Subject: Spreader drone for our contracting fleet

We spread fertiliser and seed for growers whose ground is too wet or steep for tractors. We need a battery-powered drone that does this from the air. We would take 2,000 a year for our depots. We fly, mend and pay for them ourselves.

It must carry 60 kg of granules, at least 70 litres, and hover fully loaded for 0.12 hours on one of our packs. The packs are fixed: 52 V, 40 Ah, 16 kW continuous, 15 kg, with a case 348 by 120 mm, 286 mm high without its handle, and 432 mm across its two contact ears.

Our granules measure up to 5 mm and heap at 30 degrees. A full load must go out in one minute at the highest rate, the hopper must run empty, and the pilot must see the weight left. We work after dark, near trees and wires, and need warning of obstacles ahead and behind.

It takes off from farm tracks 3.6 m wide. For the van it folds by hand to 1.4 m long, 1.2 m wide and 1.0 m high. Ready to fly without granules it may weigh 70 kg. It must not start with anything left unlocked after unfolding. It must stand a landing at twice its loaded weight.

Fertiliser dust eats everything, so we hose the machines down daily: IP66. The metering parts must come out for washing without tools. Arms get broken. One mechanic with hand tools should change one in half an hour, without scrapping the rest.

We aim to pay 9,000 dollars each, without the pack.

---

## What 60 kg asks of the air

I allow 62 kg for the craft with its pack, so it takes off at 122 kg and each of four rotors lifts 299 N. The other load cases are full thrust on one arm, and a landing at 2 × 1,197 N that two feet may take alone: 1,197 N each.

## Main choices

| Question | Option | At the brief's limits | Result |
|---|---|---|---|
| Rotors | Four | up to 1.77 m each in 3.6 m, 9.8 m² of disc | chosen |
| | Six | up to 1.29 m each, 7.8 m² | less disc, and two more motors, controllers and arms to buy and mend |
| Folding | Level, along the body | 1.2 m long | chosen |
| | Downward | an 845 mm arm hinged 455 mm up meets the ground | out |
| Airframe | Beams and cast frames, bolted | one piece can be changed | chosen |
| | One carbon shell | lighter | a crash costs the whole shell |
| Metering | Auger | volume follows speed | chosen |
| | Sliding gate | simpler | flow changes with damp and grain |

Six rotors could fly on after losing one. Four cannot. I chose them for the price, but the buyer has still to be asked whether that risk is acceptable. A failed motor thus drops up to 122 kg, so the flight computer must stop the other three within 1 s, and always keep the craft inside a mapped area clear of people. Its centre stays off the edge by speed × (1 s + √(2 × height / 9.81 m/s²)) + 1.9 m for the reach of its blades, with the height taken over the lowest ground nearby: at 10 m/s and 5 m up, 10 × (1 + 1.01) + 1.9 = 22 m.

Longer arms would let the rotors fill the track, but they would also fold longer. I stop at 1,418 mm. The rotor centres stand about 1,835 mm apart across and 1,461 mm lengthwise, which leaves 43 mm between front and rear discs.

## An airframe that folds onto itself

Two 70 × 30 × 2.5 mm box beams slope down at 17° from the front cross frame to the rear one. The front arms hinge at 620 mm and droop 6°; the rear arms hinge at 455 mm and rise 6°. All motors thus fly at about 543 mm, yet the folded front arms lie above the rear ones. The front arms fold first.

The pack drops in between the beams, behind the nose. The hopper fills the bay behind it. Its granules centre about 95 mm behind the origin and the rotors at 63 mm, so emptying hardly changes the trim: 2 × 589 N × 32 mm / 1,461 mm = 26 N between front and rear pairs. It stands on three load cells, which weigh what is left.

## Hinge and lock

At 2,500 rpm a rotor gives about 299 × (2,500/1,900)² = 518 N. On the 845 mm rear arm that is 438 N m. The fork's lugs are 72 mm apart, so each carries 438/0.072 = 6.1 kN from the 12 mm pin, or 51 MPa of bearing pressure. The 50 × 46 mm carbon tube bears 518 N × 733 mm / 3,480 mm³ = 109 MPa where it leaves its socket. Neither sum counts the bolt holes or fatigue, so an arm has still to be tested at full thrust.

A lever hooks a lock pin 6° over centre, so the arm's pull shuts it. A set screw takes out the play. A Hall switch in the tube reads a magnet in the lever, and the flight computer arms only with all four shut.

## Motor, blade and controller

Ideal hover power is 299 N × 8.9 m/s = 2.7 kW per rotor. With a rotor efficiency of 0.7 that is 3.8 kW, or 19 N m at 1,900 rpm. The motor gives 22 N m rated and 42 peak; 2,500 rpm needs 33. Two 6004 bearings carry the shaft, and the lower one takes the lift.

With motor losses the craft draws about 16 kW, or 310 A. Control is sensorless, which saves an encoder on each motor. Each controller sits on its arm in the downwash.

The blades swing back on bronze bushes. I estimate 96 MPa in the blade's eye at full thrust. Damp PA6-GF30 breaks near 105, so its margin would be thin, and a thrown blade can kill. The blades are therefore solid carbon-fibre laminate, at a higher price: with plies in all directions it breaks near 400, or 400/96 = 4 times that stress. They must still pass a fatigue test.

## Keeping granules moving

The hopper's rear floor falls at 35°. The 86 mm auger runs in a 98 mm bore: 6 mm clear, more than a granule. One turn moves 0.35 litres, so 400 rpm sweeps 139 l/min. A full hopper of about 78 litres in a minute needs it 56 % full.

At 1,000 rpm the 350 mm disc's rim moves at 18.3 m/s. Throwing 1 kg/s takes about 1 × 18.3² = 335 W, or 3.2 N m, against 7 rated. The auger's drive gives 6 N m rated and 15 peak; damp fertiliser must show whether that is enough.

## Pieces at 2,000 a year

| Pieces | Material | Process and what it asks |
|---|---|---|
| Cross frames, leg sockets, tees, levers, motor castings, controller housings | A380 | die casting; draft, thin walls, machined seats |
| Hinge bases, arm sockets | A356 | gravity die casting; chills at thick bosses |
| Beams, crossbars, leg loops | 6061-T6 | sawn and drilled; loops bent soft, then aged |
| Motor mounts, battery guides, hopper rail, clamps | 6061-T6 | extruded, cut, drilled; constant section |
| Blades | carbon-fibre laminate | laid up and cured in a mould |
| Clips, cradles, spreader | PA6-GF30 | injection moulding; draft, thin walls |
| Nose, tail cover, lid | ASA | moulding; 2.5 mm walls |
| Hopper | HDPE | rotational moulding; every edge rounded |
| Motor pods | foam | moulding |
| Blade plates; nose shelf and power cover | 7075-T6; 5052-H32 | laser |
| Hinge pin; rotor shaft | 42CrMo4; stainless 303 | turned, then plated; turned and ground |
| Feet, cable blocks; flat gaskets | EPDM; EPDM and foam | moulded; die cut |

Bought: pack, motor parts, carbon tubes, bearings, drives, load cells, cameras, front and rear radar, and two lamps for night work.

## Leads

The pack feeds two busbars in the sealed front frame through 25 mm² leads. A 10 mm² pair runs to each arm, and the rear pairs run inside the beams. Each arm's leads lie in three open turns in the tube, which give the 70 mm that folding draws out. The motor branches have no fuses of their own; the pack's fuse and switch cut everything. A torn arm's leads could burn before that fuse blows, so this need is missed: each branch needs its own at the busbar, sized to its peak current and its 10 mm² leads. Their place has to be worked out, for the front and rear arms' lugs stand only 20 mm apart, and the power board's leads cross close above them.

## Building and mending

Frame first, then landing gear, arms, nose and hopper, with the pack last. An arm leaves with its hinge: one sealed plug and four M8 bolts. In front, the bolts are reached from inside the power bay, so the pack and a cover with 14 screws come off first. At the rear they are reached from the hopper's bay, most easily with the hopper lifted off. The auger and its motor draw out forward once two toggle latches are open. They must travel 264 mm to leave the barrel, more than the motor's lead of about 0.2 m allows, so that lead has a plug at the spreader's driver, parted by hand. The tail bearing stays clamped in the barrel, so the barrel comes off too: two thumb screws hold the spreader to the hopper's neck, and its main lead has a latching plug. The spreader must drop 316 − 276 = 40 mm to pass under the neck; its disc hangs 82 mm above the ground, and it leaves forward between the legs. While they are apart, both plugs and their sockets need caps against the hose and the dust; these are still to be added.

## Check

| Target | Verdict |
|---|---|
| 60 kg | to be tested: on paper 518 N of thrust per rotor against 299, but the blades have still to pass a fatigue test |
| 70 litres | about 78 estimated; to be measured |
| 0.12 h loaded hover, 16 kW | 40 Ah / 310 A = 0.129 h at about 16 kW; almost no reserve, to be tested. Spreading at full weight adds 19 A, (310 + 19) × 52 V = 17.1 kW, and full thrust takes 690 A: the buyer must say what the pack gives above 16 kW, and for how long |
| 70 kg | 62 kg estimated; to be weighed |
| 3.6 m track | met: 3.26 m |
| Folded 1.4 × 1.2 × 1.0 m, by hand | met: about 1.2 × 1.0 × 0.904 m; only friction holds the folded blades |
| 5 mm granules | met: 6 mm clearance |
| Full load in one minute | to be tested |
| Runs empty | missed: ledges over the side load cells are flat, and those beside the funnel fall at only about 16°; both must fall toward the funnel so steeply that the corners where floors meet also exceed 30°, and the volume be worked out again; the neck's inward lip, (199 − 180)/2 = 9.5 mm wide, must go too |
| Weight left, obstacles, night work | provided; to be tested |
| No start unlocked | Hall switches read all four arm locks, but whether each trips only once its catch holds must be worked out; missed for the pack's two latches, which can rest open unread and need switches too |
| Landing at twice the weight | leg tube 1,197 N × 81 mm / 992 mm³ = 98 MPa, against a yield of about 240; joints to be tested |
| IP66 | boards are in gasketed housings; the motors draw cooling air through open windings, which must be sealed in resin; caps for the parted plugs are still to be added; to be tested |
| Metering parts out without tools | met: two hand latches and a plug free the auger; two thumb screws and a plug free the rest of the spreader, with the tail bearing in its barrel |
| Arm changed in half an hour | to be tested; the pack and a cover, or the hopper, come off first |
| 9,000 dollars | not costed, which must be done before release; served by four rotors, sensorless motors, sawn beams and one hinge casting for all corners |

The controllers' heat at their rated 127 A is also still to be tested.

The model that follows has none of the branch fuses, steeper hopper floors, neck without a lip, latch switches, sealed windings and plug caps, and all of them hold up its release. So do the tests of the blades' fatigue and of the flight boundary.

design.py (build123d, millimetres) builds the pieces and their assembly, and ends with product, the parts list, where each made piece names the folder of its shop programs. Its other words: bodies: what moves as one, the first standing still; joins: how the copies of a body hold; joints: a tree, each at 0 in the pose drawn; stops: copies that meet at the end of a range; cables: drawn only; order: each copy with the way it comes from, and how far; show: about six seconds of the product at work; limbs: a latch, tab or flap that bends as part of its piece; carries: the load of its use; yearly: how many are made in a year; spec: the ratings, loads, sizes and flows of such a product; drives: what moves each axis; tools: tool points with their payload; balances: it walks, flies, swims or balances. Part 1 of 5:

FILE: design.py
"""Agricultural quadcopter with granule hopper and disc spreader. The nose points to -y."""

import math
from collections import namedtuple
from functools import cache
from itertools import combinations, product as grid

from build123d import *


DRAFT, LEAD_IN = 1.0, 0.8
SIDES = (-1, 1)

# The two ends of the airframe. way: toward the nose (-1) or the tail; root: the tube's axis beside the hinge pin;
# twists are about the tube and raise the side that it folds to; wall, mouth and cheek: y of the cross frame's faces.
End = namedtuple("End", "name way root sweep rise length hinge_twist motor_twist fold blade_angle wall mouth cheek low high")
FRONT = End("front", -1, (244, -324, 620), -28, -6, 748, 3, -6, 112.5, 91, -345, -252, -146, 570, 672)
REAR = End("rear", 1, (242, 314, 455), 36, 6, 845, -3, -3, 120.3, 91.5, 330, 248, 136, 402, 506)
FRAME_WALL, FRAME_HALF, CHEEK_STOCK = 4.5, 230, 1.5

# Arm hinge: x along the tube from the pin, +y to the side that it folds to
TUBE_D, TUBE_WALL, GLUE_GAP = 50, 2, 0.1
PIN_AT, PIN_D, PIN_THREAD = (0, 30), 12, 10  # shank and thread
PAD_X, BASE_BACK, BASE_HALF, LUG_IN, LUG_OUT = -42, 7, 42, 31.05, 41
BASE_BOLTS, BASE_BOLT_DEPTH = list(grid((-19, 19), (-20, 20))), 15
FORK_FLOOR, FORK_STOCK, FORK_CUTTER = -22, 0.4, 16
CABLE_BORE, CABLE_Y, HARNESS_THREAD, HARNESS_END = 30, -3, 25, -16
POWER_LEAD, SIGNAL_LEAD, LAY_R = (7, -7, 4.6), (4, 5.5, 0), 19  # diameter and place in the tube, and the radius of their slack
BUTT_X, LOCK_WALL = 42, (-42, -35)
STOP_Y, STOP_GAP, STOP_FACE, STOP_SCREW = -38, 1, 72, (6, 35)  # a set screw is the open stop, and sets the lock tight
SOCKET_HALF, SOCKET_BACK, SOCKET_FLOOR, SOCKET_END, SOCKET_BOLT_X, SLEEVE_D = 29, -13, 40, 112, 98, 58
TRUSS = (16, 53, 25.5, 42, 30)  # x from, x to, half height, face, floor
BUSH_D, BUSH_LENGTH, BUSH_FLANGE = 14, 16, (20, 1)  # wrapped bush, ISO 3547
BUSH_SEAT, SEAT_STOCK, FORK_FLARE = (21, 30), 0.5, (10.5, 20)  # milled seats under the bushes' flanges, and where and how steeply the fork opens to take them
BASE_DOWELS, BASE_DOWEL = [(-19, -31), (19, 31)], (5, 12, 7.5)  # they set the rotor's tilt; diameter, length, depth in the base
LEVER_AT, LOCK_AT, LOCK_PIN_D, LOCK_LUG, LEVER_OPEN = (30, -51), (64, -50), 6, 15, 35
LEVER_TAIL, LEVER_TIP_Y, LEVER_WALL = 160, -43, 3.5
HOOK_UNDERCUT, HOOK_NOSE = 6, (69, -29)  # the hook goes over centre, so that the arm's pull shuts the lever; its nose draws the arm home from 4 degrees short
CATCH_X, CATCH_WIDTH, CATCH_BARB, CATCH_BEND, CATCH_STOP = LEVER_TAIL + 0.3, 10, 2, 10, (4.6, 3.6)  # the stop's gap and thickness
LOCK_MAGNET, LOCK_SENSOR, LOCK_SENSOR_X = (10, 3), (12, 8, 4), 146  # a Hall switch in the tube reports the lever shut

# Motor: origin on the tube's axis, z along the rotor's
MOUNT_HALF, MOUNT_TOP, MOUNT_DECK, MOUNT_WIDTH, MOUNT_KEEL = 45, 42, 10, 88, (12, -46)
MOTOR_FEET, MOUNT_STOCK = list(grid((-25, 25), (-36, 36))), 0.6
MOTOR_DOWELS, MOTOR_DOWEL = [(0, -34), (0, 34)], (4, 12, 6)  # diameter, length, depth in the carrier
BEARING_BORE, BEARING_D, BEARING_WIDTH, BEARING_Z = 20, 42, 12, (52, 88)  # bearing 6004
PRELOAD_SPRING, PRELOAD_GAP = (41.5, 34.5, 0.45, 4), 2  # outside, bore, thickness, waves; it stands 3 free, and presses the floating upper bearing with 110 N
STATOR_BORE, STATOR_D, STATOR_Z, STATOR_TEETH, POLES, SPOKES = 96, 130, (74, 96), 36, 42, 10
AIR_GAP, MAGNET_RING_D, MAGNET_RING_Z, TURN_STOCK = 0.6, 141, (71, 99), 0.4
CAN_D, CAN_BOTTOM, FAN_D, FAN_Z, FAN_VANES, FAN_COVER = 146, 66, 187, (106, 109, 117), 20, 1.5
FAN_SCREW_CIRCLE, HUB_TOP, SHAFT_HEAD = 152, 121, (24, 4)
HUB_SCREWS = list(grid((-14, 14), (-12, 12)))
RETAINER_SIZE = (27, 8.5, 3)
BLADE_PIVOT, PLATE_WIDTH, LOWER_PLATE, UPPER_PLATE = 47, 44, 8, 5
BLADE_EYE, BLADE_ROOT, BLADE_SHIM, BLADE_SLEEVE, BLADE_SWING, STOP_HALF = 36, 14, 1, 12, (-91.4, 92.5), 28.8
BLADE_Z = HUB_TOP + LOWER_PLATE + BLADE_SHIM + BLADE_ROOT / 2
BLADE_SPRING, SPRING_SQUEEZE, BOLT_WASHER = (25, 12.2, 0.7, 1.6), 0.3, (21, 8.4, 4)  # disc spring DIN 2093 C 25: outside, bore, thickness, free height; its 400 N set the friction
BLADE_GAP = BLADE_ROOT + 2 * BLADE_SHIM + BLADE_SPRING[3] - SPRING_SQUEEZE
# Blade sections at even steps from the pivot: leading edge, trailing edge, pitch, thickness
BLADE_START, BLADE_STEP = 6, 41
BLADE_ROWS = [(16.5, -16.5, 0, 12.4), (21, -23, 3, 11), (25, -44, 12, 6.4), (27, -62, 17, 5), (28, -68, 18, 5), (28, -67, 17, 5), (27, -65, 16, 5), (26, -62, 15, 4.5), (25, -58, 14, 4.5),
              (24, -54, 12.5, 4.5), (23, -50, 11.5, 4), (22, -46, 11, 4), (21, -42, 10, 4), (20, -38, 9.5, 3.5), (19, -34, 9, 3.5), (18, -30, 8.5, 3), (17, -26, 8, 3)]
BLADE_BUSH, BLADE_BUSH_GROOVE = 16, (2, 0.5)  # the laminate is cured round a bronze bush in the eye; width and depth of the groove that keys it
POD_BACK, POD_NOSE = -54, 103  # the pod ends in drafted flats
# Pod sections, each an ellipse: height, centre, half length, half width
POD_ROWS = [(-55, 14, 54, 32), (-46, 16, 72, 48), (-30, 17, 86, 60), (-10, 17, 92, 66), (12, 15, 90, 68), (36, 9, 82, 68), (61, 0, 70, 68)]
POD_SCREWS = [(-35, 37), (-38, -40), (-21, -40)]

# Motor controller, in the motor's frame with +y to the side that the arm folds to
ESC_X, ESC_HALF, ESC_Y, ESC_WALL = (-286, -112), 44, (48, 73, 76, 88), 2.5  # y: rim, floor, back, fin tips
ESC_FINS, ESC_FIN_PITCH = 25, 6
ESC_SCREWS = list(grid((-280, -126), (-38, 38)))
ESC_POSTS = list(grid((-256, -202, -148), (-22, 22)))
ESC_BOARD, ESC_NOTCHES, ESC_CENTRE, ESC_BOARD_T, BOARD_T = (-79, 83, 39), (-72, 70, 32), -202, 2, 1.6  # the board's ends and half width, and its notched corners
PAD_SIZE, PAD_AT, ESC_PAD = (88, 74, 1.5), 4, 1.2  # the thermal pad, its place under the bridge, and the gap that it is squeezed to
GASKET_T, GASKET_GAP = 1.5, 1.2  # free and squeezed
CRADLE_RIBS, CRADLE_PITCH = 9, 22
ESC_PORT, PORT_SOCKET, PORT_PLUG, PORT_SLOT, PORT_Y = -261, (30, 15), (32, 17), (36, 21), (5, 40, 52)  # the harness plugs in through a lined slot in the tube; y: the plug's back, shoulder and nose
CRADLE_TOP = ESC_Y[0] - GASKET_GAP
CRADLE_FLOOR = CRADLE_TOP - 3
STRAP_BANDS = (-290, -218)
STRAP_X, STRAP_WALL, STRAP_SCREWS = (-294, -60), 3, list(grid((-214, -148), (-34, 34)))
PLUG_Y, PLUG_HALF, LIGHT_PORT = (48, 66), 20, (-276, -12)  # ways into the housing

# Beams and what sits on them
BEAM_X, BEAM_W, BEAM_H, BEAM_WALL, BEAM_Z, BEAM_SLOPE, BEAM_Y = 207, 30, 70, 2.5, 540, 17, (-240, 236)
BEAM_OUT, BEAM_IN = BEAM_X + BEAM_W / 2, BEAM_X - BEAM_W / 2
BATTERY_Y, BATTERY_Z, BATTERY_BODY, BATTERY_EAR = -183, (438, 724), (348, 120), (216, 56, 694)
GUIDE_W, GUIDE_Z, GUIDE_BOLT_Y, GUIDE_BOLT_Z = 56, (530, 694), 18, (585, 611)
BATTERY_TAPER, KEY_Z, PLUNGER_AT, PLUNGER_PIN, PLUNGER_STROKE = (8, 20), 645, (17.5, 541), 5, 7  # the battery finds its guides from 8 mm aside, enters one way round, and is latched
CHEEK_BOLTS = {"front": [(-229, 591), (-222, 628)] + [(BATTERY_Y + s * GUIDE_BOLT_Y, z) for s in SIDES for z in GUIDE_BOLT_Z],
               "rear": [(y, z) for y, low in ((220, 453), (198, 460), (174, 467), (149, 474)) for z in (low, 491)]}  # spread so that friction alone holds twice the moment of hover
SLEEVE_OD, FITTED_HOLE = 10, 6.2  # the frame bolts carry the beams in shear, so their holes are close
UPPER_CLIP_Y, LOWER_CLIP_Y, CLIP_W, LOWER_CLIP_SCREWS = BATTERY_Y + GUIDE_BOLT_Y, 102, 38, (495, 525)
UPPER_SEAT, LOWER_SEAT, CLIP_MOUTH, CLIP_FOOT, CLIP_JAW, CLIP_DRAFT = (303, 631), (310, 436), 57, 4.5, 11, 0.6
UPPER_WEB, LOWER_WEB, PAD_W, CLIP_BUSH = 29.5, 29.7, 26, (8, 6.3)  # the webs carry the pads; steel bushes take the frame bolts through the upper clip
CELL_AT, CELL_Z, REAR_CELL_Y, CELL_EARS, CELL_H = (209, -53), 609, 272, 29, 21
CELL_PLATE, CELL_POST, CELL_CONE = 32, (16, 13), (3, 21.5)  # the load plate, and diameter and height of the post and of its tip
SEAT_SLOT, SEAT_BOSS, HOPPER_PIN, PIN_RISE = (16.6, 22), (25, 30), 5, 7  # the slots let the hopper grow; pins through the posts hold it down, with 1 mm of play
CELL_BOLT_Z, CELL_BOLT_Y, CELL_SHEET = 560, 18, 4
SEAT_H, SEAT_BOLTS, RAIL, RAIL_WALL, RAIL_LIP, RAIL_BOLT = 25, 24, (372, 40), 2, 20, 174

# Landing gear: each loop lies in a leaning plane; corners of its centre line as (y, z)
LEG_D, LEG_WALL, LEG_BEND, LEG_X, LEG_LEAN = 28, 2, 56, 270, 6.5
LEG_CORNERS = [(-322, 558), (-457, 18), (-306, 18), (-204, 95), (204, 95), (306, 18), (437, 18), (437, 160), (300, 382)]
LEG_SOCKET_DEPTH, LEG_SOCKET_D, LEG_FLANGE, LEG_GUSSET_DROP = 38, 37, 5, 20
LEG_BOLTS = {"front": [(150, -328), (150, -276), (192, -276)], "rear": [(150, 306), (150, 262), (186, 262)]}
LEG_FLANGES = {"front": [(138, -342), (231, -342), (231, -298), (202, -264), (138, -264)], "rear": [(138, 320), (250, 320), (250, 258), (200, 250), (138, 250)]}
LEG_GUSSETS = {"front": [(142, -304), (214, -282)], "rear": [(142, 286), (222, 256)]}
CROSSBAR_D, CROSSBAR_WALL, CROSSBAR_Z, TEE_REACH, TEE_FLOOR, TEE_SCREW = 20, 1.5, {"front": 351, "rear": 207}, 64, 20, 52
FOOT_Y, FOOT_LENGTH = 360, 36
LAMP_Z, LAMP_TILT, LAMP_BOLT, LAMP_SIZE = 415, 29, 27, (48, 90, 22)
RADAR_D, RADAR_CLAMP_X, RADAR_DROP, RADAR_BOLT = 114, 48, 84, 20

# Nose: corners of the facets on the +x side
COVER_WALL, COVER_EDGE = 2.5, 6
CAP_SEAM = -392  # cap and hood part on one plane, so that each leaves its mould
BROW_Y, BROW_Z, BROW_SLOPE = -494, 702, 15
CROWN = BROW_Z + (CAP_SEAM - BROW_Y) * math.tan(math.radians(BROW_SLOPE))
SNOUT = [(46, -527, 648), (58, -492, 562), (78, BROW_Y, BROW_Z), (104, CAP_SEAM, CROWN), (80, -450, 540), (96, CAP_SEAM, 524), (134, -468, 668), (128, -446, 586), (150, CAP_SEAM, 590), (150, CAP_SEAM, 670)]
CHEEKS = [(100, -484, 668), (196, -450, 670), (226, CAP_SEAM, 692), (196, CAP_SEAM, 719), (128, CAP_SEAM, CROWN - 4), (100, -458, 582), (200, -424, 591), (222, CAP_SEAM, 588), (150, CAP_SEAM, 562)]
EAR = [(196, -436, 644), (196, -418, 596), (246, -406, 635), (246, -404, 597), (249, CAP_SEAM, 637), (249, CAP_SEAM, 595), (170, CAP_SEAM, 654), (170, CAP_SEAM, 594)]
SCOOP = [(77, -488, 694), (44, -520, 642), (62, -540, 718), (34, -560, 664), (128, -520, 690), (66, -550, 618), (94, -484, 684), (48, -516, 632)]
HOOD = [(128, CAP_SEAM, CROWN - 2), (196, CAP_SEAM, 719), (226, CAP_SEAM, 692), (228, CAP_SEAM, 660), (124, -318, 750), (192, -318, 738), (226, -318, 702),
        (120, -284, 750), (186, -280, 738), (224, -256, 690), (228, -253, 660)]
HOOD_RECESS, HOOD_SCREWS = (104, -290), [(-80, -276), (80, -276)]
RADAR_Y, RADAR_Z, RADAR_TOP, RADAR_SCREW_CIRCLE = -410, 749, 900, 76
VISION_Y, VISION_Z, VISION_SCREW = -486, 730, 38
RADAR_PORT = (-20, -380)
RTK_AT, RTK_Z, RTK_TOP = (185, -346), 758, 789
CAP_SCREW, CAP_POST = (168, 634), 95  # the cap sits on two posts
CHIN_BLOCK, CAP_LINE = (58, 82, -470, 543, 568), (174.5, 0.8, 0.6)  # x, front and heights of the blocks beside the camera; x, width and depth of the cheeks' seams
CHIN_NOTCH, LEVER_RELIEF = (36, 548), [(232, -390), (245, -414), (260, -414), (260, -390)]  # room for the camera and for the lock levers to open
SHELF_T, WHIP_AT, WHIP_STUD, CAMERA_Y = 2, (160, -378), (6, 12), -440
AVIONICS_Z, MODULE_X, MODULE_SCREWS, CASE_SCREWS = 622, 106, (38, 30), (44, 30)
FC_BOARD, FC_SCREWS, CASE_DEPTH, CASE_PLATE, DAMPER = (70, 62), (29, 25), 24, 2, (10, 10)  # on its dampers the case swings at 16 Hz, half the rotors' rate
FC_SOCKETS = {"power": (-16, -23), "data": (16, -23), "RTK": (-16, 23), "stereo camera": (0, 23), "radio": (16, 23)}
SOCKET_SEAL, AVIONICS_PLUG = (8, 1.5, 1.2), 22  # O-ring's bore, cord and gap; the plug's length
VENT_HOLE, VENT_SIZE = 3, (10, 0.3)  # through a membrane in the case's top the barometer feels the air outside
POWER_BOARD, POWER_SCREWS, POWER_Z, POWER_POST = (130, 62), (60, 26), 626, 8
# The power board's sockets, in its own coordinates; they stand between the busbars
POWER_PLUGS = {"spreader": (-59, -6), "inlet": (-31, -6), "spreader data": (-52, -19.5), "front left": (-22, -1), "rear left": (-14.8, -1), "left battery": (-7.6, -1), "rear radar": (0.8, -1),
               "left cell": (11, -1), "rear cell": (22, -1), "right cell": (33, -1), "right battery": (42, -1), "rear right": (49.4, -1), "front right": (56.8, -1),
               "left lamp": (-33, -19.5), "flight data": (-20.5, -19.5), "gimbal": (-8, -19.5), "front radar": (4, -19.5), "flight power": (19, -19.5), "right lamp": (32, -19.5)}
BUS_Z, BUS_SIZE, BUS_POSTS, BUS_LUGS, BUS_STANDOFF = (649, 593), (280, 18, 5), (-75, 75), (-124, -104, -52, 52, 104, 124), 25
BUS_BOSS, RIDGE_X, POWER_COVER, FOAM_T, FOAM_GAP = 3, (60, 112, 168), (374, 102, 2), 2, 1.4  # the foam gaskets, free and squeezed
BLOCK_X, BLOCK_T, BLOCK_SQUEEZE, SPREADER_PORT = 180, 10, 0.4, (85, -282)
# Leads through a cable block: diameter, x, z
BLOCK_LEADS = {"battery plus": (9, 196, 659.5), "battery minus": (9, 207, 659.5), "cell": (3, 196, 650.5), "battery data": (3, 208, 650.5), "arm data": (4, 199, 644), "tail": (4, 208, 644),
               "arm plus": (7, 208, 587), "arm minus": (7, 199, 587)}
TAIL = [(150, 330, 496), (150, 330, 392), (128, 384, 470), (132, 392, 430), (124, 372, 396)]
TAIL_SCREWS = [(-90, 445), (90, 445)]

# Hopper: corners on the +x side
HOPPER_WALL, HOPPER_EDGE, HOPPER_BLEND, HOPPER_TOP = 3.5, 12, 8, 853
RAMP_FOOT, RAMP_SLOPE = (214, 542), 35  # the rear floor falls to the funnel more steeply than granules heap
RAMP_HEAD = (326, RAMP_FOOT[1] + (326 - RAMP_FOOT[0]) * math.tan(math.radians(RAMP_SLOPE)))
HOPPER_BOX = [(190, -96, 853), (190, 308, 853), (200, -106, 841), (200, 318, 841), (205, -110, 642), (205, 326, 642), (205, *RAMP_HEAD), (205, *RAMP_FOOT)]
HOPPER_BULGE = [(198, -102, 742), (244, -66, 728), (244, 232, 788), (198, 300, 822), (198, -102, 652), (244, -66, 646), (244, 215, 566), (198, 300, 616), (198, 240, 566)]
HOPPER_FUNNEL = [(180, -103, 690), (180, 228, 690), (180, -103, 464), (180, 140, 464), (170, 215, 476), (180, 228, 560), (96, -103, 346), (96, -40, 346), (40, 30, 346)]
HOPPER_BACK = [(166, 300, 826), (150, 420, 802), (150, 420, 706), (166, 300, 620)]
HOPPER_RIBS, HOPPER_DENTS = (-15, 68, 152), [(780, 880), (680, 756)]
NECK_Y, NECK_D, NECK_Z, NECK_BEVEL = -64, 206, 276, (325, 29)
LID, LID_Z, LID_WALL, LID_GROOVE = (176, -71, 295), (859, 897), 2.5, 8
LID_SEAL, SEAL_GAP = 7.5, 5.5  # free and squeezed
COLLAR, COLLAR_TOP = (166, -61, 285), LID_Z[1] - LID_GROOVE - LID_WALL - SEAL_GAP  # the rim under the lid
LID_PIN, LID_HINGE_X, LID_HINGE_W, LID_OPEN, LID_LATCH_BEND = (-74, 866), 85, 48, 109.7, 7
HINGE_SCREW, LATCH_SCREW = (14, 868), (31, 299.2)

# Spreader
AUGER_Z, AUGER_D, AUGER_PITCH, AUGER_TURNS, AUGER_Y, FLIGHT_T = 203, 86, 62, 3.5, -158, 2  # it runs 6 mm from the barrel, more than a granule
SPINDLE_D, SPINDLE_Y, AUGER_SCREW_Y, TAIL_BEARING_Y = 16, (-188, 84), -167, (70, 80)
BARREL_D, BARREL_FRONT, SHELL_WALL, SHELL_GAP = 104, -180, 3, 0.4
DISC_Y, DISC_D, DISC_Z, DISC_HUB, DISC_VANES = 150, 350, 82, 156, 6
DRUM_D, DRUM_Z, DISC_MOTOR_D, DISC_MOTOR_Z = 140, (148, 258, 280, 304), 60, (166, 316)
SHELL_SCREWS = [(-175, 288), (47, 288), (-165, 147), (-10, 147), (60, 147), (224, 170), (187, 292), (113, 292)]  # the housing is split along its middle
COLLAR_SCREW = (DISC_MOTOR_D / 2 + SHELL_WALL + 1, DISC_Y, (DRUM_Z[2] + DRUM_Z[3]) / 2)  # a screw through each half takes the disc motor's torque
KNOB_Z, NECK_BOSS = 289, NECK_D / 2 + 11
CHUTE, GATE_Z, GATE_T, GATE_HEAD, GATE_TAIL, GATE_TRAVEL = (21, -150, -104), 135, 4, (22, 50), (12, 71), 42  # dump valve under the auger


# ---- Sketches and features

def outline(points, r=0):
    """A closed outline. A third number in a corner is its own radius."""
    if sum(a[0] * b[1] - a[1] * b[0] for a, b in zip(points, [*points[1:], points[0]])) < 0:
        points = points[::-1]
    face = Face(Wire.make_polygon([(p[0], p[1], 0) for p in points]))
    for p in points:
        if radius := p[2] if len(p) > 2 else r:
            face = face.fillet_2d(radius, [face.vertices().sort_by_distance((p[0], p[1], 0))[0]])
    return face


def rect(u0, u1, v0, v1, r=0):
    return outline([(u0, v0), (u1, v0), (u1, v1), (u0, v1)], r)


def oblong(size, r):
    return rect(-size[0] / 2, size[0] / 2, -size[1] / 2, size[1] / 2, r)


def hexagon(flats):
    return outline([polar(flats / math.sqrt(3), 60 * k) for k in range(6)])


def disc(d, u=0, v=0):
    return Face(Wire.make_circle(d / 2, Plane((u, v, 0))))


def polar(r, angle):
    return r * math.cos(math.radians(angle)), r * math.sin(math.radians(angle))


def ring_of(count, shape, start=0):
    return [Rot(0, 0, start + 360 * k / count) * shape for k in range(count)]


def mirrored(half):
    """A symmetric outline from its corners on the +u side."""
    return [*half, *((-p[0], *p[1:]) for p in half[::-1] if p[0])]


def boss(axis, a, b, sketch, draft=0, at=Location(), mode=Mode.ADD):
    """Extrudes sketches from a to b along an axis, narrowing by draft. They lie in (y, z), (x, z) or (x, y)."""
    plane = {"x": Plane.YZ.offset(a), "y": Plane.XZ.offset(-a), "z": Plane.XY.offset(a)}[axis]
    faces = [at * plane.location * f for f in (sketch if isinstance(sketch, list) else [sketch])]
    return extrude(faces if (b > a) != (axis == "y") else [-f for f in faces], abs(b - a), taper=draft, mode=mode)


def pocket(axis, a, b, sketch, draft=0, at=Location()):
    return boss(axis, a, b, sketch, draft, at, Mode.SUBTRACT)


def room(axis, a, b, sketch, draft=0):
    """The same extrusion as a solid of its own: what a core or slide keeps free."""
    return boss(axis, a, b, sketch, draft, mode=Mode.PRIVATE)


def both_ways(axis, half, sketch, draft=DRAFT, mode=Mode.ADD):
    """Drafted to each side of a parting through the origin."""
    for side in SIDES:
        boss(axis, 0, side * half, sketch, draft, mode=mode)


def turned(profile, at=Location(), mode=Mode.ADD):
    """Revolves corners (r, z) about the z axis of a place."""
    return revolve(at * Plane.XZ.location * outline(profile), Axis(at), mode=mode)


def toward(origin, direction):
    """A place whose z axis points that way."""
    return Plane(origin, z_dir=direction).location


Bore = namedtuple("Bore", "at along d depth tap tap_depth ream sink", defaults=(0, 0, 0, 0))
PITCH = {3: 0.5, 4: 0.7, 5: 0.8, 6: 1, 8: 1.25, 10: 1.5, 25: 1.5}


def tapped(at, along, size, length):
    return Bore(at, along, round((size - PITCH[size]) * 20) / 20, length + 3 * PITCH[size], size, length)


def reamed(at, along, d, depth):
    return Bore(at, along, math.floor((d - 0.15) * 4) / 4 if d > 13 else round(d - 0.2, 1), depth, ream=d, sink=d + 1)


def drill(bores):
    """Drilled, tapped and reamed holes, each with the drill's point."""
    tools = []
    for b in bores:
        r = (b.ream or b.d) / 2
        mouth = [(b.tap / 2, -1), (b.tap / 2, b.tap_depth), (r, b.tap_depth)] if b.tap else [(b.sink / 2, -1), (b.sink / 2, 0), (r, b.sink / 2 - r)] if b.sink else [(r, -1)]
        tools.append(turned([(0, -1), *mouth, (r, b.depth), (0, b.depth + 0.6 * r)], toward(b.at, b.along), Mode.PRIVATE))
    add(tools, mode=Mode.SUBTRACT)


def lead_in(mouth, outward, d):
    """The chamfer that leads a tube into its bore."""
    turned([(0, 1), (d / 2 + LEAD_IN + 1, 1), (d / 2 - 1, -LEAD_IN - 1), (0, -LEAD_IN - 1)], toward(mouth, outward), Mode.SUBTRACT)


def faceted(corners, inset=0, edge=COVER_EDGE, open_to=(), symmetric=True):
    """The convex solid round the corners, with rounded edges, made smaller by inset. It runs on past the facets that look toward open_to."""
    points = [Vector(p) for p in corners] + [Vector(-x, y, z) for x, y, z in corners if x and symmetric]
    facets = {}
    for a, b, c in combinations(points, 3):
        if (normal := (b - a).cross(c - a)).length > 1e-6:
            for n in (normal.normalized(), -normal.normalized()):
                if all(n.dot(p - a) < 1e-6 for p in points):
                    facets[tuple(round(v, 5) + 0 for v in n)] = (a, n)
    solid = Solid.make_box(2000, 2000, 2000, Plane((-1000, -1000, -500)))
    for a, n in facets.values():
        solid = solid.split(Plane(a + n * (20 if any(n.dot(Vector(w)) > 0.9999 for w in open_to) else -edge), z_dir=n), Keep.BOTTOM)
    return solid.offset_3d(None, edge - inset, kind=Kind.ARC)


# ---- Places

Arm = namedtuple("Arm", "name end side hand spin hinge folding motor sided rotor")


def arm_places(end, side):
    """hinge and motor stand upright; folding and sided are the same with +y to the side that the arm folds to."""
    run, lift = polar(1, end.rise)
    across, along = polar(run, end.sweep)
    out, root = Vector(side * across, along, lift), Vector(side * end.root[0], *end.root[1:])
    hand = -side * end.way
    level = Plane(root, out, out.cross(Vector(0, 0, 1).cross(out))).location
    hinge = level * Rot(hand * end.hinge_twist, 0, 0)
    motor = level * Pos(end.length, 0, 0) * Rot(hand * end.motor_twist, 0, 0)
    flip = Rot(0 if hand > 0 else 180, 0, 0)
    name = f"{end.name} {'left' if side > 0 else 'right'}"
    return Arm(name, end, side, hand, -hand, hinge, hinge * flip, motor, motor * flip, motor * Rot(0, 0, -side * end.blade_angle))


def spot(place, x=0, y=0, z=0):
    return (place * Pos(x, y, z)).position


def way(place, x=0, y=0, z=0):
    return spot(place, x, y, z) - place.position


def beam_z(y):
    return BEAM_Z - y * math.tan(math.radians(BEAM_SLOPE))


def frame_skin(end, y, top):
    """Height of a cross frame's top or bottom face, which lean by the draft."""
    lean = abs(y - end.mouth) * math.tan(math.radians(DRAFT))
    return end.high - lean if top else end.low + lean


def frame_face(end, top):
    """That face as a place, with z pointing up."""
    return Pos(0, end.mouth, end.high if top else end.low) * Rot(end.way * DRAFT * (-1 if top else 1), 0, 0)


def leg_point(side, y, z):
    return Vector(side * (LEG_X - (z - LEG_CORNERS[1][1]) * math.tan(math.radians(LEG_LEAN))), y, z)


def leg_place(end, side, z=None):
    """On a leg at height z, or at its upper end: z runs up the tube, x toward the other leg."""
    top, low = (leg_point(side, *p) for p in (LEG_CORNERS[:2] if end is FRONT else LEG_CORNERS[:-3:-1]))
    up = (top - low).normalized()
    return Plane(top if z is None else top + up * ((z - top.Z) / up.Z), up.cross(Vector(-side, 0, 0).cross(up)), up).location


ENDS = (FRONT, REAR)
ARMS = [arm_places(end, side) for end in ENDS for side in SIDES]
BEAM_LENGTH = round((BEAM_Y[1] - BEAM_Y[0]) / math.cos(math.radians(BEAM_SLOPE)))
BEAMS = [Plane((s * BEAM_X, sum(BEAM_Y) / 2, beam_z(sum(BEAM_Y) / 2)), (0, *polar(1, -BEAM_SLOPE)), (0, *polar(1, 90 - BEAM_SLOPE))).location for s in SIDES]
FACING = [Rot(0, 0, 180), Rot(0, 0, 0)]  # turns a piece drawn on the +x side to each side
UP, DOWN, EAST, WEST, NORTH, SOUTH = (0, 0, 1), (0, 0, -1), (1, 0, 0), (-1, 0, 0), (0, 1, 0), (0, -1, 0)


# ---- Arm hinge and lock

BASE_HOLES = [reamed((*PIN_AT, LUG_OUT), DOWN, PIN_D, 2 * LUG_OUT + 3), reamed((*LEVER_AT, LOCK_LUG), DOWN, LOCK_PIN_D, 2 * LOCK_LUG + 3),
              *(tapped((PAD_X, y, z), EAST, 8, BASE_BOLT_DEPTH + 3) for y, z in BASE_BOLTS), *(reamed((PAD_X, y, z), EAST, BASE_DOWEL[0], BASE_DOWEL[2] + 1) for y, z in BASE_DOWELS)]
FORK = (LOCK_WALL[1] + 1, 80, -LUG_IN, LUG_IN)


def fork_room():
    start, (run, rise) = FORK_FLARE[0], polar(20, FORK_FLARE[1])
    flare = room("y", 0, 60, outline([(start - run, rise - LUG_IN), (start + run, -rise - LUG_IN), (BUTT_X + 30, -rise - LUG_IN), (BUTT_X + 30, LUG_IN + rise), (start + run, LUG_IN + rise), (start - run, LUG_IN - rise)]))
    return room("x", BUTT_X + 30, PAD_X + BASE_BACK, rect(LOCK_WALL[1] - 0.1, 80, FORK_STOCK - LUG_IN - 0.8, LUG_IN - FORK_STOCK + 0.8, 4), 0.6) + flare


def cable_way():
    return room("x", PAD_X + BASE_BOLT_DEPTH + 1, PAD_X - 1, disc(CABLE_BORE + 0.6, CABLE_Y), 2)


@cache
def make_hinge_base(blank=False):
    back = PAD_X + BASE_BACK
    with BuildPart() as base:
        both_ways("z", LUG_OUT, outline([(PAD_X - 2, -BASE_HALF), (-24, -BASE_HALF, 3), (24, 44, 14), (PAD_X - 2, 44)]))
        both_ways("z", 22, rect(PAD_X, BUTT_X, LOCK_WALL[0], LOCK_WALL[1] + 2))
        split(bisect_by=Plane.YZ.offset(PAD_X), keep=Keep.TOP)
        add(fork_room(), mode=Mode.SUBTRACT)
        boss("x", back, PAD_X + BASE_BOLT_DEPTH, [rect(y - 8.5, y + 8.5, z - math.copysign(7.5, z), math.copysign(LUG_IN + 1, z), 3) for y, z in BASE_BOLTS], 2)
        both_ways("z", LOCK_LUG, outline([(LEVER_AT[0] - 8, LOCK_WALL[0] + 2), (LEVER_AT[0] - 8, LEVER_AT[1] - 8, 7.9), (LEVER_AT[0] + 8, LEVER_AT[1] - 8, 7.9), (LEVER_AT[0] + 8, LOCK_WALL[0] + 2)]))
        add(cable_way(), mode=Mode.SUBTRACT)
        webs = [outline([(-37, -32), (-25, -32), (-8, -1), (-37, 14)], 2), outline([(-37, 20), (-6, 4), (-2, 12), (-15, 22), (-15, 39), (-37, 39)], 2)]
        for side in SIDES:
            pocket("z", side * LUG_OUT, side * (LUG_OUT - 5), webs, 5)
        if not blank:
            pocket("x", BUTT_X + 1, FORK_FLOOR, rect(*FORK, FORK_CUTTER / 2 + 0.5))
            drill(BASE_HOLES)
    return base.part


SOCKET_HOLES = [reamed((*PIN_AT, BUSH_SEAT[1]), DOWN, BUSH_D, 2 * BUSH_SEAT[1] + 3), Bore((*PIN_AT, -BUSH_SEAT[1]), UP, BUSH_D - 1, 2, sink=BUSH_D + 1), reamed((*LOCK_AT, LOCK_LUG), DOWN, LOCK_PIN_D, 2 * LOCK_LUG + 3),
                *(Bore((SOCKET_BOLT_X, 0, s * SLEEVE_D / 2), (0, 0, -s), 5.2, 8) for s in SIDES), tapped((STOP_FACE, STOP_Y, 0), WEST, STOP_SCREW[0], STOP_FACE - BUTT_X + 1)]
SOCKET_BORE = TUBE_D + 2 * GLUE_GAP


def socket_core():
    return room("x", SOCKET_END, SOCKET_FLOOR, disc(SOCKET_BORE - 0.4), 0.6) + room("x", SOCKET_FLOOR, SOCKET_BACK - 1, disc(CABLE_BORE + 6, CABLE_Y), 2)


def truss_pockets():
    x0, x1, half, face, floor = TRUSS
    mid, rib = (x0 + x1) / 2, 2
    upright = [outline([(x0 + rib, s * half), (x1 - rib, s * half), (mid, s * 1.6 * rib)], 1.5) for s in SIDES]
    lying = [outline([(x, -half + 1.6 * rib), (x, half - 1.6 * rib), (mid + s * rib, 0)], 1.5) for s, x in zip(SIDES, (x0, x1))]
    return room("y", face + 0.1, floor, upright + lying, 2.5)


@cache
def make_arm_socket(blank=False):
    x1, face = TRUSS[1], TRUSS[3]
    with BuildPart() as socket:
        both_ways("z", SOCKET_HALF, outline([(SOCKET_BACK, -32, 4), (SOCKET_FLOOR + 4, -32), (SOCKET_FLOOR + 4, 20), (x1 + 4, 20), (x1 + 4, face, 3), (SOCKET_BACK, face, 12)]))
        boss("x", SOCKET_FLOOR - 4, SOCKET_END, disc(SLEEVE_D - 0.4))
        for side in SIDES:
            boss("z", side * SOCKET_HALF, side * (BUSH_SEAT[1] + SEAT_STOCK * blank), disc(BUSH_SEAT[0], *PIN_AT), 3)
        both_ways("z", LOCK_LUG, outline([(BUTT_X + STOP_GAP, -22), (BUTT_X + STOP_GAP, LOCK_WALL[0] - 1, 1), (LOCK_AT[0] - 6, LOCK_AT[1] - 7, 6), (STOP_FACE, LOCK_AT[1] - 7, 6), (STOP_FACE, -22)]))
        add([socket_core(), truss_pockets()], mode=Mode.SUBTRACT)
        webs = [outline([(-8, -27), (30, -27), (-8, 8)], 2), outline([(35, -25), (35, 24), (16, 24), (12, 16), (-4, 11)], 2)]
        for side in SIDES:
            pocket("z", side * SOCKET_HALF, side * (SOCKET_HALF - 8), webs, 4)
            pocket("z", side * LOCK_LUG, side * 5, outline([(BUTT_X + u, v) for u, v in ((4.5, -34), (4.5, -41.5), (11.5, -46), (25, -41), (25, -34))], 1.5), 3)
        if not blank:
            pocket("x", SOCKET_END, SOCKET_FLOOR, disc(SOCKET_BORE))
            lead_in((SOCKET_END, 0, 0), EAST, SOCKET_BORE)
            drill(SOCKET_HOLES)
    return socket.part


PIN_GRIP = 2 * LUG_OUT
PIN_PROFILE = [(0, 3), (10, 3), (11, 2), (11, 0), (PIN_D / 2 - 0.015, 0), (PIN_D / 2 - 0.015, 2.8 - PIN_GRIP), (PIN_D / 2 - 0.8, 2 - PIN_GRIP), (4, 2 - PIN_GRIP), (4, -1 - PIN_GRIP), (PIN_THREAD / 2, -1 - PIN_GRIP),
               (PIN_THREAD / 2, -14 - PIN_GRIP), (4, -15 - PIN_GRIP), (0, -15 - PIN_GRIP)]


@cache
def make_hinge_pin():
    with BuildPart() as pin:
        turned(PIN_PROFILE)
    return pin.part


LEVER_HOLES = [reamed((*LEVER_AT, 20), DOWN, LOCK_PIN_D + 0.1, 43)]
LEVER_BACK = [(10, -63), (LOCK_AT[0] + 12, -63), (LEVER_TAIL - 6, LEVER_TIP_Y), (LEVER_TAIL + 6, LEVER_TIP_Y)]


def lever_channel():
    """The room between the lever's cheeks."""
    with BuildPart() as channel:
        boss("y", -20, -70, outline([(x, z) for z, x in mirrored([(16.4, 0), (16.4, LOCK_AT[0] + 14), (7, LOCK_AT[0] + 44), (7, LEVER_TAIL + 10)])]), DRAFT)
        pocket("z", -30, 30, outline([*((x, y + LEVER_WALL) for x, y in LEVER_BACK), (LEVER_TAIL + 20, LEVER_TIP_Y + LEVER_WALL), (LEVER_TAIL + 20, -90), (-30, -90), (-30, LEVER_BACK[0][1] + LEVER_WALL)]))
    return channel.part


@cache
def make_lock_lever(blank=False):
    (px, py), (qx, qy), r = LEVER_AT, LOCK_AT, LOCK_PIN_D / 2
    channel, face = lever_channel(), Pos(qx, qy) * Rot(0, 0, HOOK_UNDERCUT)
    hook = [(*tuple(spot(face, r - 0.23, y))[:2], radius) for y, radius in ((7, 8), (-r, 2))]
    with BuildPart() as lever:
        both_ways("z", 20, outline([(px - 12.5, py + 3, 0.8), (px - 4, LEVER_BACK[0][1], 3), (*LEVER_BACK[1], 20), (*LEVER_BACK[2], 10), (LEVER_TAIL, LEVER_TIP_Y), (LEVER_TAIL, -33, 2), (qx + 28, -35), (qx + 12, HOOK_NOSE[1], 3),
                                    (*HOOK_NOSE, 2), *hook, (qx - r - 0.6, hook[1][1], 2), (qx - r - 2.4, py + 7.5, 2), (px - 2, py + 7.5, 6)]))
        boss("y", -20, -70, outline([(x, z) for z, x in mirrored([(21, 0), (21, qx + 12), (10.5, qx + 45), (10.5, LEVER_TAIL + 10)])]), mode=Mode.INTERSECT)
        add(channel, mode=Mode.SUBTRACT)
        if not blank:
            drill(LEVER_HOLES)
    return lever.part


CATCH_R, CATCH_ROOT, CATCH_TONGUE = 27.4, -29, 1.6
CATCH_POST = CATCH_X + CATCH_TONGUE + CATCH_STOP[0]


@cache
def make_lever_catch():
    """A springy tongue on a ring. The post behind it takes the finger once the lever is free."""
    with BuildPart() as catch:
        turned([(SOCKET_BORE / 2 + 0.25, 0), (CATCH_R, 0), (CATCH_R, CATCH_TONGUE), (CATCH_R - 0.3, CATCH_WIDTH), (SOCKET_BORE / 2, CATCH_WIDTH)], Pos(CATCH_X, 0, 0) * Rot(0, 90, 0))
        boss("x", CATCH_X, CATCH_X + CATCH_TONGUE, rect(LEVER_TIP_Y - 13, -26.5, -7, 7, 1.5))
        boss("z", -7, 7, outline([(CATCH_X, LEVER_TIP_Y - 0.1), (CATCH_X - CATCH_BARB, LEVER_TIP_Y - 0.1), (CATCH_X - CATCH_BARB, LEVER_TIP_Y - 1), (CATCH_X, LEVER_TIP_Y - 5)]))
        boss("y", -26.2, LEVER_TIP_Y - 11, rect(CATCH_POST - 0.2, CATCH_POST + CATCH_STOP[1], -6, 6, 1), 0.6)
    return catch.part


LEVER_SLOPE = math.degrees(math.atan2(LEVER_BACK[2][1] - LEVER_BACK[1][1], LEVER_BACK[2][0] - LEVER_BACK[1][0]))
MAGNET_SEAT = Pos(LEVER_BACK[2][0], LEVER_BACK[2][1] + LEVER_WALL) * Rot(0, 0, LEVER_SLOPE) * Pos(LOCK_SENSOR_X - LEVER_BACK[2][0], 0) * Rot(-90, 0, 0)


# ---- Motor

MOUNT_OUTLINE = mirrored([(MOUNT_KEEL[0] / 2, MOUNT_KEEL[1]), (MOUNT_KEEL[0] / 2, -20), (16, 0), (20, MOUNT_TOP - MOUNT_DECK), (MOUNT_WIDTH / 2, MOUNT_TOP - MOUNT_DECK), (MOUNT_WIDTH / 2, MOUNT_TOP)])
MOUNT_HOLES = [*(Bore((x, y, MOUNT_TOP), DOWN, 6.6, MOUNT_DECK + 1) for x, y in MOTOR_FEET), *(Bore((0, s * SLEEVE_D / 2, 0), (0, -s, 0), 5.2, 8) for s in SIDES),
               *(tapped((POD_SCREWS[0][0], s * MOUNT_WIDTH / 2, POD_SCREWS[0][1]), (0, -s, 0), 4, 11) for s in SIDES),
               *(tapped((x, -MOUNT_KEEL[0] / 2, z), NORTH, 4, MOUNT_KEEL[0] + 2) for x, z in POD_SCREWS[1:]),
               *(Bore((x, y, MOUNT_TOP), DOWN, MOTOR_DOWEL[0] + 0.1, MOUNT_DECK + 1, sink=MOTOR_DOWEL[0] + 1.1) for x, y in MOTOR_DOWELS)]


@cache
def make_motor_mount(blank=False):
    with BuildPart() as mount:
        boss("x", -MOUNT_HALF, MOUNT_HALF, [outline(MOUNT_OUTLINE), disc(SLEEVE_D - 0.4)])
        pocket("x", -MOUNT_HALF, MOUNT_HALF, disc(SOCKET_BORE - 2 * MOUNT_STOCK * blank))
        if not blank:
            lead_in((-MOUNT_HALF, 0, 0), WEST, SOCKET_BORE)
            drill(MOUNT_HOLES)
    return mount.part

def pod_room(side):
    """For the mount and the motor's feet."""
    with BuildPart() as hollow:
        for half, low, high in ((MOUNT_WIDTH / 2, -9, MOUNT_TOP + 3), (30, -31, 0), (MOUNT_KEEL[0] / 2, MOUNT_KEEL[1] - 0.5, 0)):
            boss("y", 0, side * half, rect(POD_BACK - 10, MOUNT_HALF + 2, low, high), DRAFT)
        boss("y", 0, side * 61, rect(POD_BACK - 10, 13, -11.5, 11.5), DRAFT)  # way for the phase leads
        boss("y", 0, side * 58, outline([(14, 0), (14, 66), (-12, 66), (-22, 28), (-52, 0)]), DRAFT)
        boss("y", 0, side * 26, rect(POD_BACK - 10, 0, MOUNT_TOP, 70), DRAFT)
        turned([(0, MOUNT_TOP + 0.5), (54, MOUNT_TOP + 1.5), (57, 70), (0, 72)])
    return hollow.part


def pod_half(side):
    """Bead foam, pulled along y."""
    deck, keel, hollow = MOUNT_WIDTH / 2, MOUNT_KEEL[0] / 2, pod_room(side)
    with BuildPart() as pod:
        loft([Face(Wire(Edge.make_ellipse(a, b, Plane((x, 0, z))))) for z, x, a, b in POD_ROWS])
        boss("x", POD_BACK - 8, 0, outline(mirrored([(0, -52), (24, -51, 10), (44, -30, 20), (53, 0, 20), (53, 52, 4), (0, 54)])))
        boss("y", side * 40, side * 81, rect(POD_BACK - 30, 24, -33, 33, 22), 24)  # side bumper
        split(bisect_by=Plane((POD_NOSE, 0, 0), z_dir=(-1, -side * 0.1, 0)), keep=Keep.TOP)
        split(bisect_by=Plane((POD_BACK, 0, 0), z_dir=(1, -side * 0.03, 0)), keep=Keep.TOP)
        split(bisect_by=Plane((0, 0, 0), z_dir=(0, side, 0)), keep=Keep.TOP)
        for z, up in ((POD_ROWS[0][0] + 0.2, 1), (POD_ROWS[-1][0] - 0.2, -1)):
            split(bisect_by=Plane((0, 0, z), z_dir=(0, -side * 0.02, up)), keep=Keep.TOP)
        add(hollow, mode=Mode.SUBTRACT)
        for (x, z), seat in zip(POD_SCREWS, (deck, keel, keel)):
            pocket("y", side * 100, side * (seat + 6), disc(14 - (seat - keel) / 30, x, z), DRAFT)
            pocket("y", side * (seat + 6), 0, disc(6, x, z))
    return pod.part


@cache
def make_pod_left():
    return pod_half(1)


@cache
def make_pod_right():
    return pod_half(-1)


CARRIER_PARTING, CARRIER_HUB, CARRIER_RIM = STATOR_Z[0] - 3, 51, STATOR_BORE / 2 + 2.5
BEARING_SEAT, STATOR_SEAT = BEARING_D - 0.015, STATOR_BORE + 0.09  # press fits
FLOATING_SEAT, SHOULDERS = BEARING_D + 0.03, (BEARING_Z[0] + BEARING_WIDTH, BEARING_Z[1] - PRELOAD_GAP)  # the lower bearing takes the lift, the upper one slides
CARRIER_HOLES = [*(tapped((x, y, MOUNT_TOP), UP, 6, 13) for x, y in MOTOR_FEET), *(reamed((x, y, MOUNT_TOP), UP, MOTOR_DOWEL[0], MOTOR_DOWEL[2] + 1) for x, y in MOTOR_DOWELS)]


@cache
def make_stator_carrier(blank=False):
    low, high, seat, bore, z = BEARING_Z[0], BEARING_Z[1] + BEARING_WIDTH - 2, STATOR_SEAT / 2, BEARING_SEAT / 2, CARRIER_PARTING
    shoulders, floating = SHOULDERS, FLOATING_SEAT / 2
    with BuildPart() as carrier:
        turned([(bore - 0.3, low), (CARRIER_HUB / 2 - 0.6, low), (CARRIER_HUB / 2, z), (CARRIER_HUB / 2 - 0.7, high), (bore - 0.3, high), (bore - 0.7, shoulders[1] + TURN_STOCK), (19, shoulders[1] + TURN_STOCK),
                (18.5, z), (18.8, shoulders[0] - TURN_STOCK), (bore - 0.7, shoulders[0] - TURN_STOCK)])
        turned([(seat - 4.5, z), (seat + 3, z), (seat + 2.9, STATOR_Z[0] + TURN_STOCK), (seat + 0.7, STATOR_Z[0] + TURN_STOCK), (seat + 0.3, STATOR_Z[1]), (seat - 3.6, STATOR_Z[1])])
        boss("z", z, STATOR_Z[1] - 2, ring_of(SPOKES, rect(CARRIER_HUB / 2 - 2.5, seat - 1.5, -1.9, 1.9), 18), 1.5)
        boss("z", z, MOUNT_TOP, [disc(12.8, x, y) for x, y in MOTOR_FEET] + [disc(8.4, x, y) for x, y in MOTOR_DOWELS], 0.8)
        pocket("z", MOUNT_TOP, z - 8, [disc(4.7, x, y) for x, y in MOTOR_FEET], DRAFT)
        if not blank:
            turned([(0, low - 1), (bore + 0.5, low - 1), (bore + 0.5, low), (bore, low + 0.5), (bore, shoulders[0]), (0, shoulders[0])], mode=Mode.SUBTRACT)
            turned([(0, high + 1), (floating + 0.5, high + 1), (floating + 0.5, high), (floating, high - 0.5), (floating, shoulders[1]), (0, shoulders[1])], mode=Mode.SUBTRACT)
            turned([(seat, STATOR_Z[0]), (CARRIER_RIM, STATOR_Z[0]), (CARRIER_RIM, z - 1), (seat + 5, z - 1), (seat + 5, STATOR_Z[1]), (seat - 0.5, STATOR_Z[1]), (seat, STATOR_Z[1] - 0.5)], mode=Mode.SUBTRACT)
            drill(CARRIER_HOLES)
    return carrier.part


FAN_SCREWS = [polar(FAN_SCREW_CIRCLE / 2, 45 + 90 * k) for k in range(4)]
BELL_HOLES = [*(tapped((x, y, HUB_TOP), DOWN, 6, 19) for x, y in HUB_SCREWS), *(tapped((x, y, FAN_Z[2]), DOWN, 3, 12) for x, y in FAN_SCREWS)]
BELL_SEAT = BEARING_Z[1] + BEARING_WIDTH
BELL_BORE = MAGNET_RING_D + 0.06


@cache
def make_rotor_bell(blank=False):
    floor, top, tips = FAN_Z
    can, bore, shaft = CAN_D / 2, BELL_BORE / 2, BEARING_BORE / 2
    with BuildPart() as bell:
        turned([(shaft - 0.3, BELL_SEAT - TURN_STOCK), (13, BELL_SEAT - TURN_STOCK), (14, floor), (bore - 3, floor), (bore - 2.6, MAGNET_RING_Z[1] - TURN_STOCK), (bore - 0.8, MAGNET_RING_Z[1] - TURN_STOCK), (bore - 0.25, CAN_BOTTOM),
                (can - 0.3, CAN_BOTTOM), (can + 0.4, floor), (FAN_D / 2, floor), (FAN_D / 2 - 0.1, top), (15.5, top), (15, HUB_TOP), (shaft - 0.9, HUB_TOP)])
        boss("z", top, HUB_TOP, [disc(11.6, x, y) for x, y in HUB_SCREWS], 1.5)
        pocket("z", HUB_TOP, floor, [disc(4.6, x, y) for x, y in HUB_SCREWS], DRAFT)
        boss("z", top, tips, ring_of(FAN_VANES, rect(28, FAN_D / 2 - 0.5, -1.2, 1.2), 9), 2)
        boss("z", top, tips, [disc(7.5, x, y) for x, y in FAN_SCREWS], 2)
        pocket("z", top, floor, ring_of(FAN_VANES, outline([(38, -3.6), (63, -7.4), (63, 7.4), (38, 3.6)], 2)), 3)  # cooling air is drawn up through the windings
        if not blank:
            turned([(20, CAN_BOTTOM), (bore + 0.5, CAN_BOTTOM), (bore, CAN_BOTTOM + 0.5), (bore, MAGNET_RING_Z[1]), (20, MAGNET_RING_Z[1])], mode=Mode.SUBTRACT)
            turned([(0, 90), (16, 90), (16, BELL_SEAT), (shaft, BELL_SEAT), (shaft, HUB_TOP + 1), (0, HUB_TOP + 1)], mode=Mode.SUBTRACT)
            drill(BELL_HOLES)
    return bell.part


FAN_COVER_HOLE = 54


@cache
def make_fan_cover():
    with BuildPart() as cover:
        Cylinder(FAN_D / 2, FAN_COVER, align=(Align.CENTER, Align.CENTER, Align.MIN))
        Hole(FAN_COVER_HOLE / 2)
        with Locations(*FAN_SCREWS):
            Hole(1.7)
    return cover.part


SHAFT_END, SHAFT_D = BEARING_Z[0] + 0.8, BEARING_BORE + 0.01  # ground to k5; the retainer clamps bell, rings and spacer against the head
SHAFT_PROFILE = [(0, HUB_TOP + SHAFT_HEAD[1]), (SHAFT_HEAD[0] / 2 - 0.5, HUB_TOP + SHAFT_HEAD[1]), (SHAFT_HEAD[0] / 2, HUB_TOP + SHAFT_HEAD[1] - 0.5), (SHAFT_HEAD[0] / 2, HUB_TOP),
                 (SHAFT_D / 2, HUB_TOP), (SHAFT_D / 2, SHAFT_END + 0.8), (SHAFT_D / 2 - 0.8, SHAFT_END), (0, SHAFT_END)]
SHAFT_HOLE = tapped((0, 0, SHAFT_END), UP, 8, 16)


@cache
def make_rotor_shaft():
    with BuildPart() as shaft:
        turned(SHAFT_PROFILE)
        drill([SHAFT_HOLE])
    return shaft.part


def tube(outer, bore, length):
    with BuildPart() as piece:
        Cylinder(outer / 2, length, align=(Align.CENTER, Align.CENTER, Align.MIN))
        Hole(bore / 2)
    return piece.part


SPACER = (25, 20.2, BEARING_Z[1] - BEARING_Z[0] - BEARING_WIDTH)


@cache
def make_bearing_spacer():
    return tube(*SPACER)


@cache
def make_shaft_retainer():
    return tube(*RETAINER_SIZE)


# ---- Propeller

PIVOTS = [(s * BLADE_PIVOT, 0) for s in SIDES]
LOWER_PLATE_HOLES = [*(tapped((x, y, LOWER_PLATE), DOWN, 8, LOWER_PLATE + 3) for x, y in PIVOTS), *(Bore((x, y, LOWER_PLATE), DOWN, 6.4, LOWER_PLATE + 1) for x, y in HUB_SCREWS),
                     reamed((0, 0, LOWER_PLATE), DOWN, SHAFT_HEAD[0] + 0.1, LOWER_PLATE + 3)]


@cache
def make_lower_blade_plate():
    with BuildPart() as plate:
        with BuildSketch():
            SlotCenterToCenter(2 * BLADE_PIVOT, PLATE_WIDTH)
        extrude(amount=LOWER_PLATE)
        drill(LOWER_PLATE_HOLES)
    return plate.part


@cache
def make_upper_blade_plate():
    with BuildPart() as plate:
        with BuildSketch():
            SlotCenterToCenter(2 * BLADE_PIVOT, PLATE_WIDTH)
        extrude(amount=UPPER_PLATE)
        with Locations(*PIVOTS):
            Hole(4.2)
    return plate.part


@cache
def make_blade_stop():
    """A frame round the hub screws' heads; its ends stop the folding blades."""
    with BuildPart() as stop:
        boss("z", 0, BLADE_GAP, rect(-STOP_HALF, STOP_HALF, -PLATE_WIDTH / 2, PLATE_WIDTH / 2, 2), 0.5)
        boss("z", 0, BLADE_GAP, [disc(5, x, s * (PLATE_WIDTH / 2 - 0.5)) for x in (-9, 0, 9) for s in SIDES], 0.5)
        pocket("z", BLADE_GAP, 0, rect(-19.6, 19.6, -17.8, 17.8, 4), 0.6)
        pocket("z", BLADE_GAP, 3, [rect(s * 22, s * 26, -19, 19, 1) for s in SIDES], DRAFT)
    return stop.part


BLADE_SLEEVE_SIZE = (BLADE_SLEEVE, 8, BLADE_GAP)


@cache
def make_blade_sleeve():
    return tube(*BLADE_SLEEVE_SIZE)


def blade_section(number):
    """Upper and lower curve of a section, each from the leading to the trailing edge. The full root blends into the aerofoil."""
    x, (lead, trail, pitch, thick) = BLADE_START + number * BLADE_STEP, BLADE_ROWS[number]
    blend, curves = min(number / 2, 1), []
    for side in (1, -1):
        points = []
        for k in range(13):
            t = (1 - math.cos(math.pi * k / 12)) / 2
            half = thick / 2 * max(4 * t * (1 - t), 0) ** (0.25 + 0.25 * blend) * (1 + blend * (0.4 - 0.8 * t))
            camber = 0.16 * max(blend, 0.5) * (lead - trail) * t * (1 - t)
            points.append(Vector(x, lead + (trail - lead) * t, (0.25 - t) * (lead - trail) * math.tan(math.radians(pitch)) + camber + side * half))
        curves.append(Edge.make_spline(points, parameters=list(range(13))))
    return curves


BLADE_BORE = BLADE_SLEEVE + 0.2


def blade_eye():
    return room("z", 0, BLADE_ROOT / 2, disc(BLADE_EYE), DRAFT) + room("z", 0, -BLADE_ROOT / 2, disc(BLADE_EYE), DRAFT)


@cache
def make_blade_bush():
    inner, outer, half, (width, depth) = BLADE_BORE / 2, BLADE_BUSH / 2, BLADE_ROOT / 2, BLADE_BUSH_GROOVE
    with BuildPart() as bush:
        turned([(inner, -half), (outer, -half), (outer, -width / 2), (outer - depth, -width / 2), (outer - depth, width / 2), (outer, width / 2), (outer, half), (inner, half)])
    return bush.part


@cache
def make_blade_ccw():
    bush = make_blade_bush()
    with BuildPart() as blade:
        loft([Face(Wire(blade_section(k))) for k in range(len(BLADE_ROWS))])
        add(blade_eye())
        add(bush, mode=Mode.SUBTRACT)
        Hole(BLADE_BORE / 2)
    return blade.part


@cache
def make_blade_cw():
    other = make_blade_ccw()
    with BuildPart() as blade:
        mirror(other, Plane.XZ)
    return blade.part


# ---- Motor controller

ESC_BOARD_SCREWS = [p for p in ESC_POSTS if p[0] != ESC_CENTRE]
ESC_HOLES = [*(tapped((x, ESC_Y[0], z), NORTH, 4, 10) for x, z in ESC_SCREWS), *(tapped((x, ESC_Y[1] - ESC_PAD, z), NORTH, 3, 8) for x, z in ESC_BOARD_SCREWS)]


def port_outline(size, margin=0):
    """A rounded oblong about the controller's port."""
    return Pos(ESC_PORT, 0) * oblong([s + 2 * margin for s in size], size[1] / 2 - 3 + margin)


def controller_room():
    with BuildPart() as hollow:
        boss("y", ESC_Y[0], ESC_Y[1], rect(ESC_X[0] + ESC_WALL, ESC_X[1] - ESC_WALL, ESC_WALL - ESC_HALF, ESC_HALF - ESC_WALL, 4), 2)
        pocket("y", ESC_Y[1], ESC_Y[0], [rect(x - 4.5 - 4 * (x < ESC_CENTRE), x + 4.5, math.copysign(abs(z) - 4.5, z), math.copysign(ESC_HALF + 4, z), 4) for x, z in ESC_SCREWS], 1.2)
    return hollow.part


def plug_notch():
    return room("y", ESC_Y[0], PLUG_Y[1], rect(ESC_X[1] - 8, ESC_X[1] + 4, -PLUG_HALF - 0.7, PLUG_HALF + 0.7), 2)


@cache
def make_controller_housing(blank=False):
    rim, floor, back, tips = ESC_Y
    first = ESC_X[1] - 9 - (ESC_FINS - 1) * ESC_FIN_PITCH
    with BuildPart() as housing:
        boss("y", rim, back, rect(*ESC_X, -ESC_HALF, ESC_HALF, 6), 2)
        boss("y", back, tips, [rect(x - 1.3, x + 1.3, 2 - ESC_HALF, ESC_HALF - 2) for x in (first + k * ESC_FIN_PITCH for k in range(ESC_FINS))], 2)
        pocket("x", *ESC_X, [outline([(tips - 7, s * ESC_HALF), (tips + 1, s * ESC_HALF), (tips + 1, s * (ESC_HALF - 9))]) for s in SIDES])
        boss("y", back, tips, [disc(8, x, z) for x, z in ESC_POSTS], 2)
        add(controller_room(), mode=Mode.SUBTRACT)
        boss("y", floor, floor - ESC_PAD, [disc(7, x, z) for x, z in ESC_BOARD_SCREWS])
        pocket("y", floor, floor + 1.2, [rect(ESC_PORT - 14, ESC_PORT + 14, -5, 5, 4), *(disc(10, ESC_CENTRE + u, z) for u, z in PHASE_LEADS)], 5)  # room for the solder joints
        pocket("y", floor, back, Pos(*LIGHT_PORT) * oblong((5.5, 8), 2), 3)
        add(plug_notch(), mode=Mode.SUBTRACT)
        if not blank:
            drill(ESC_HOLES)
    return housing.part
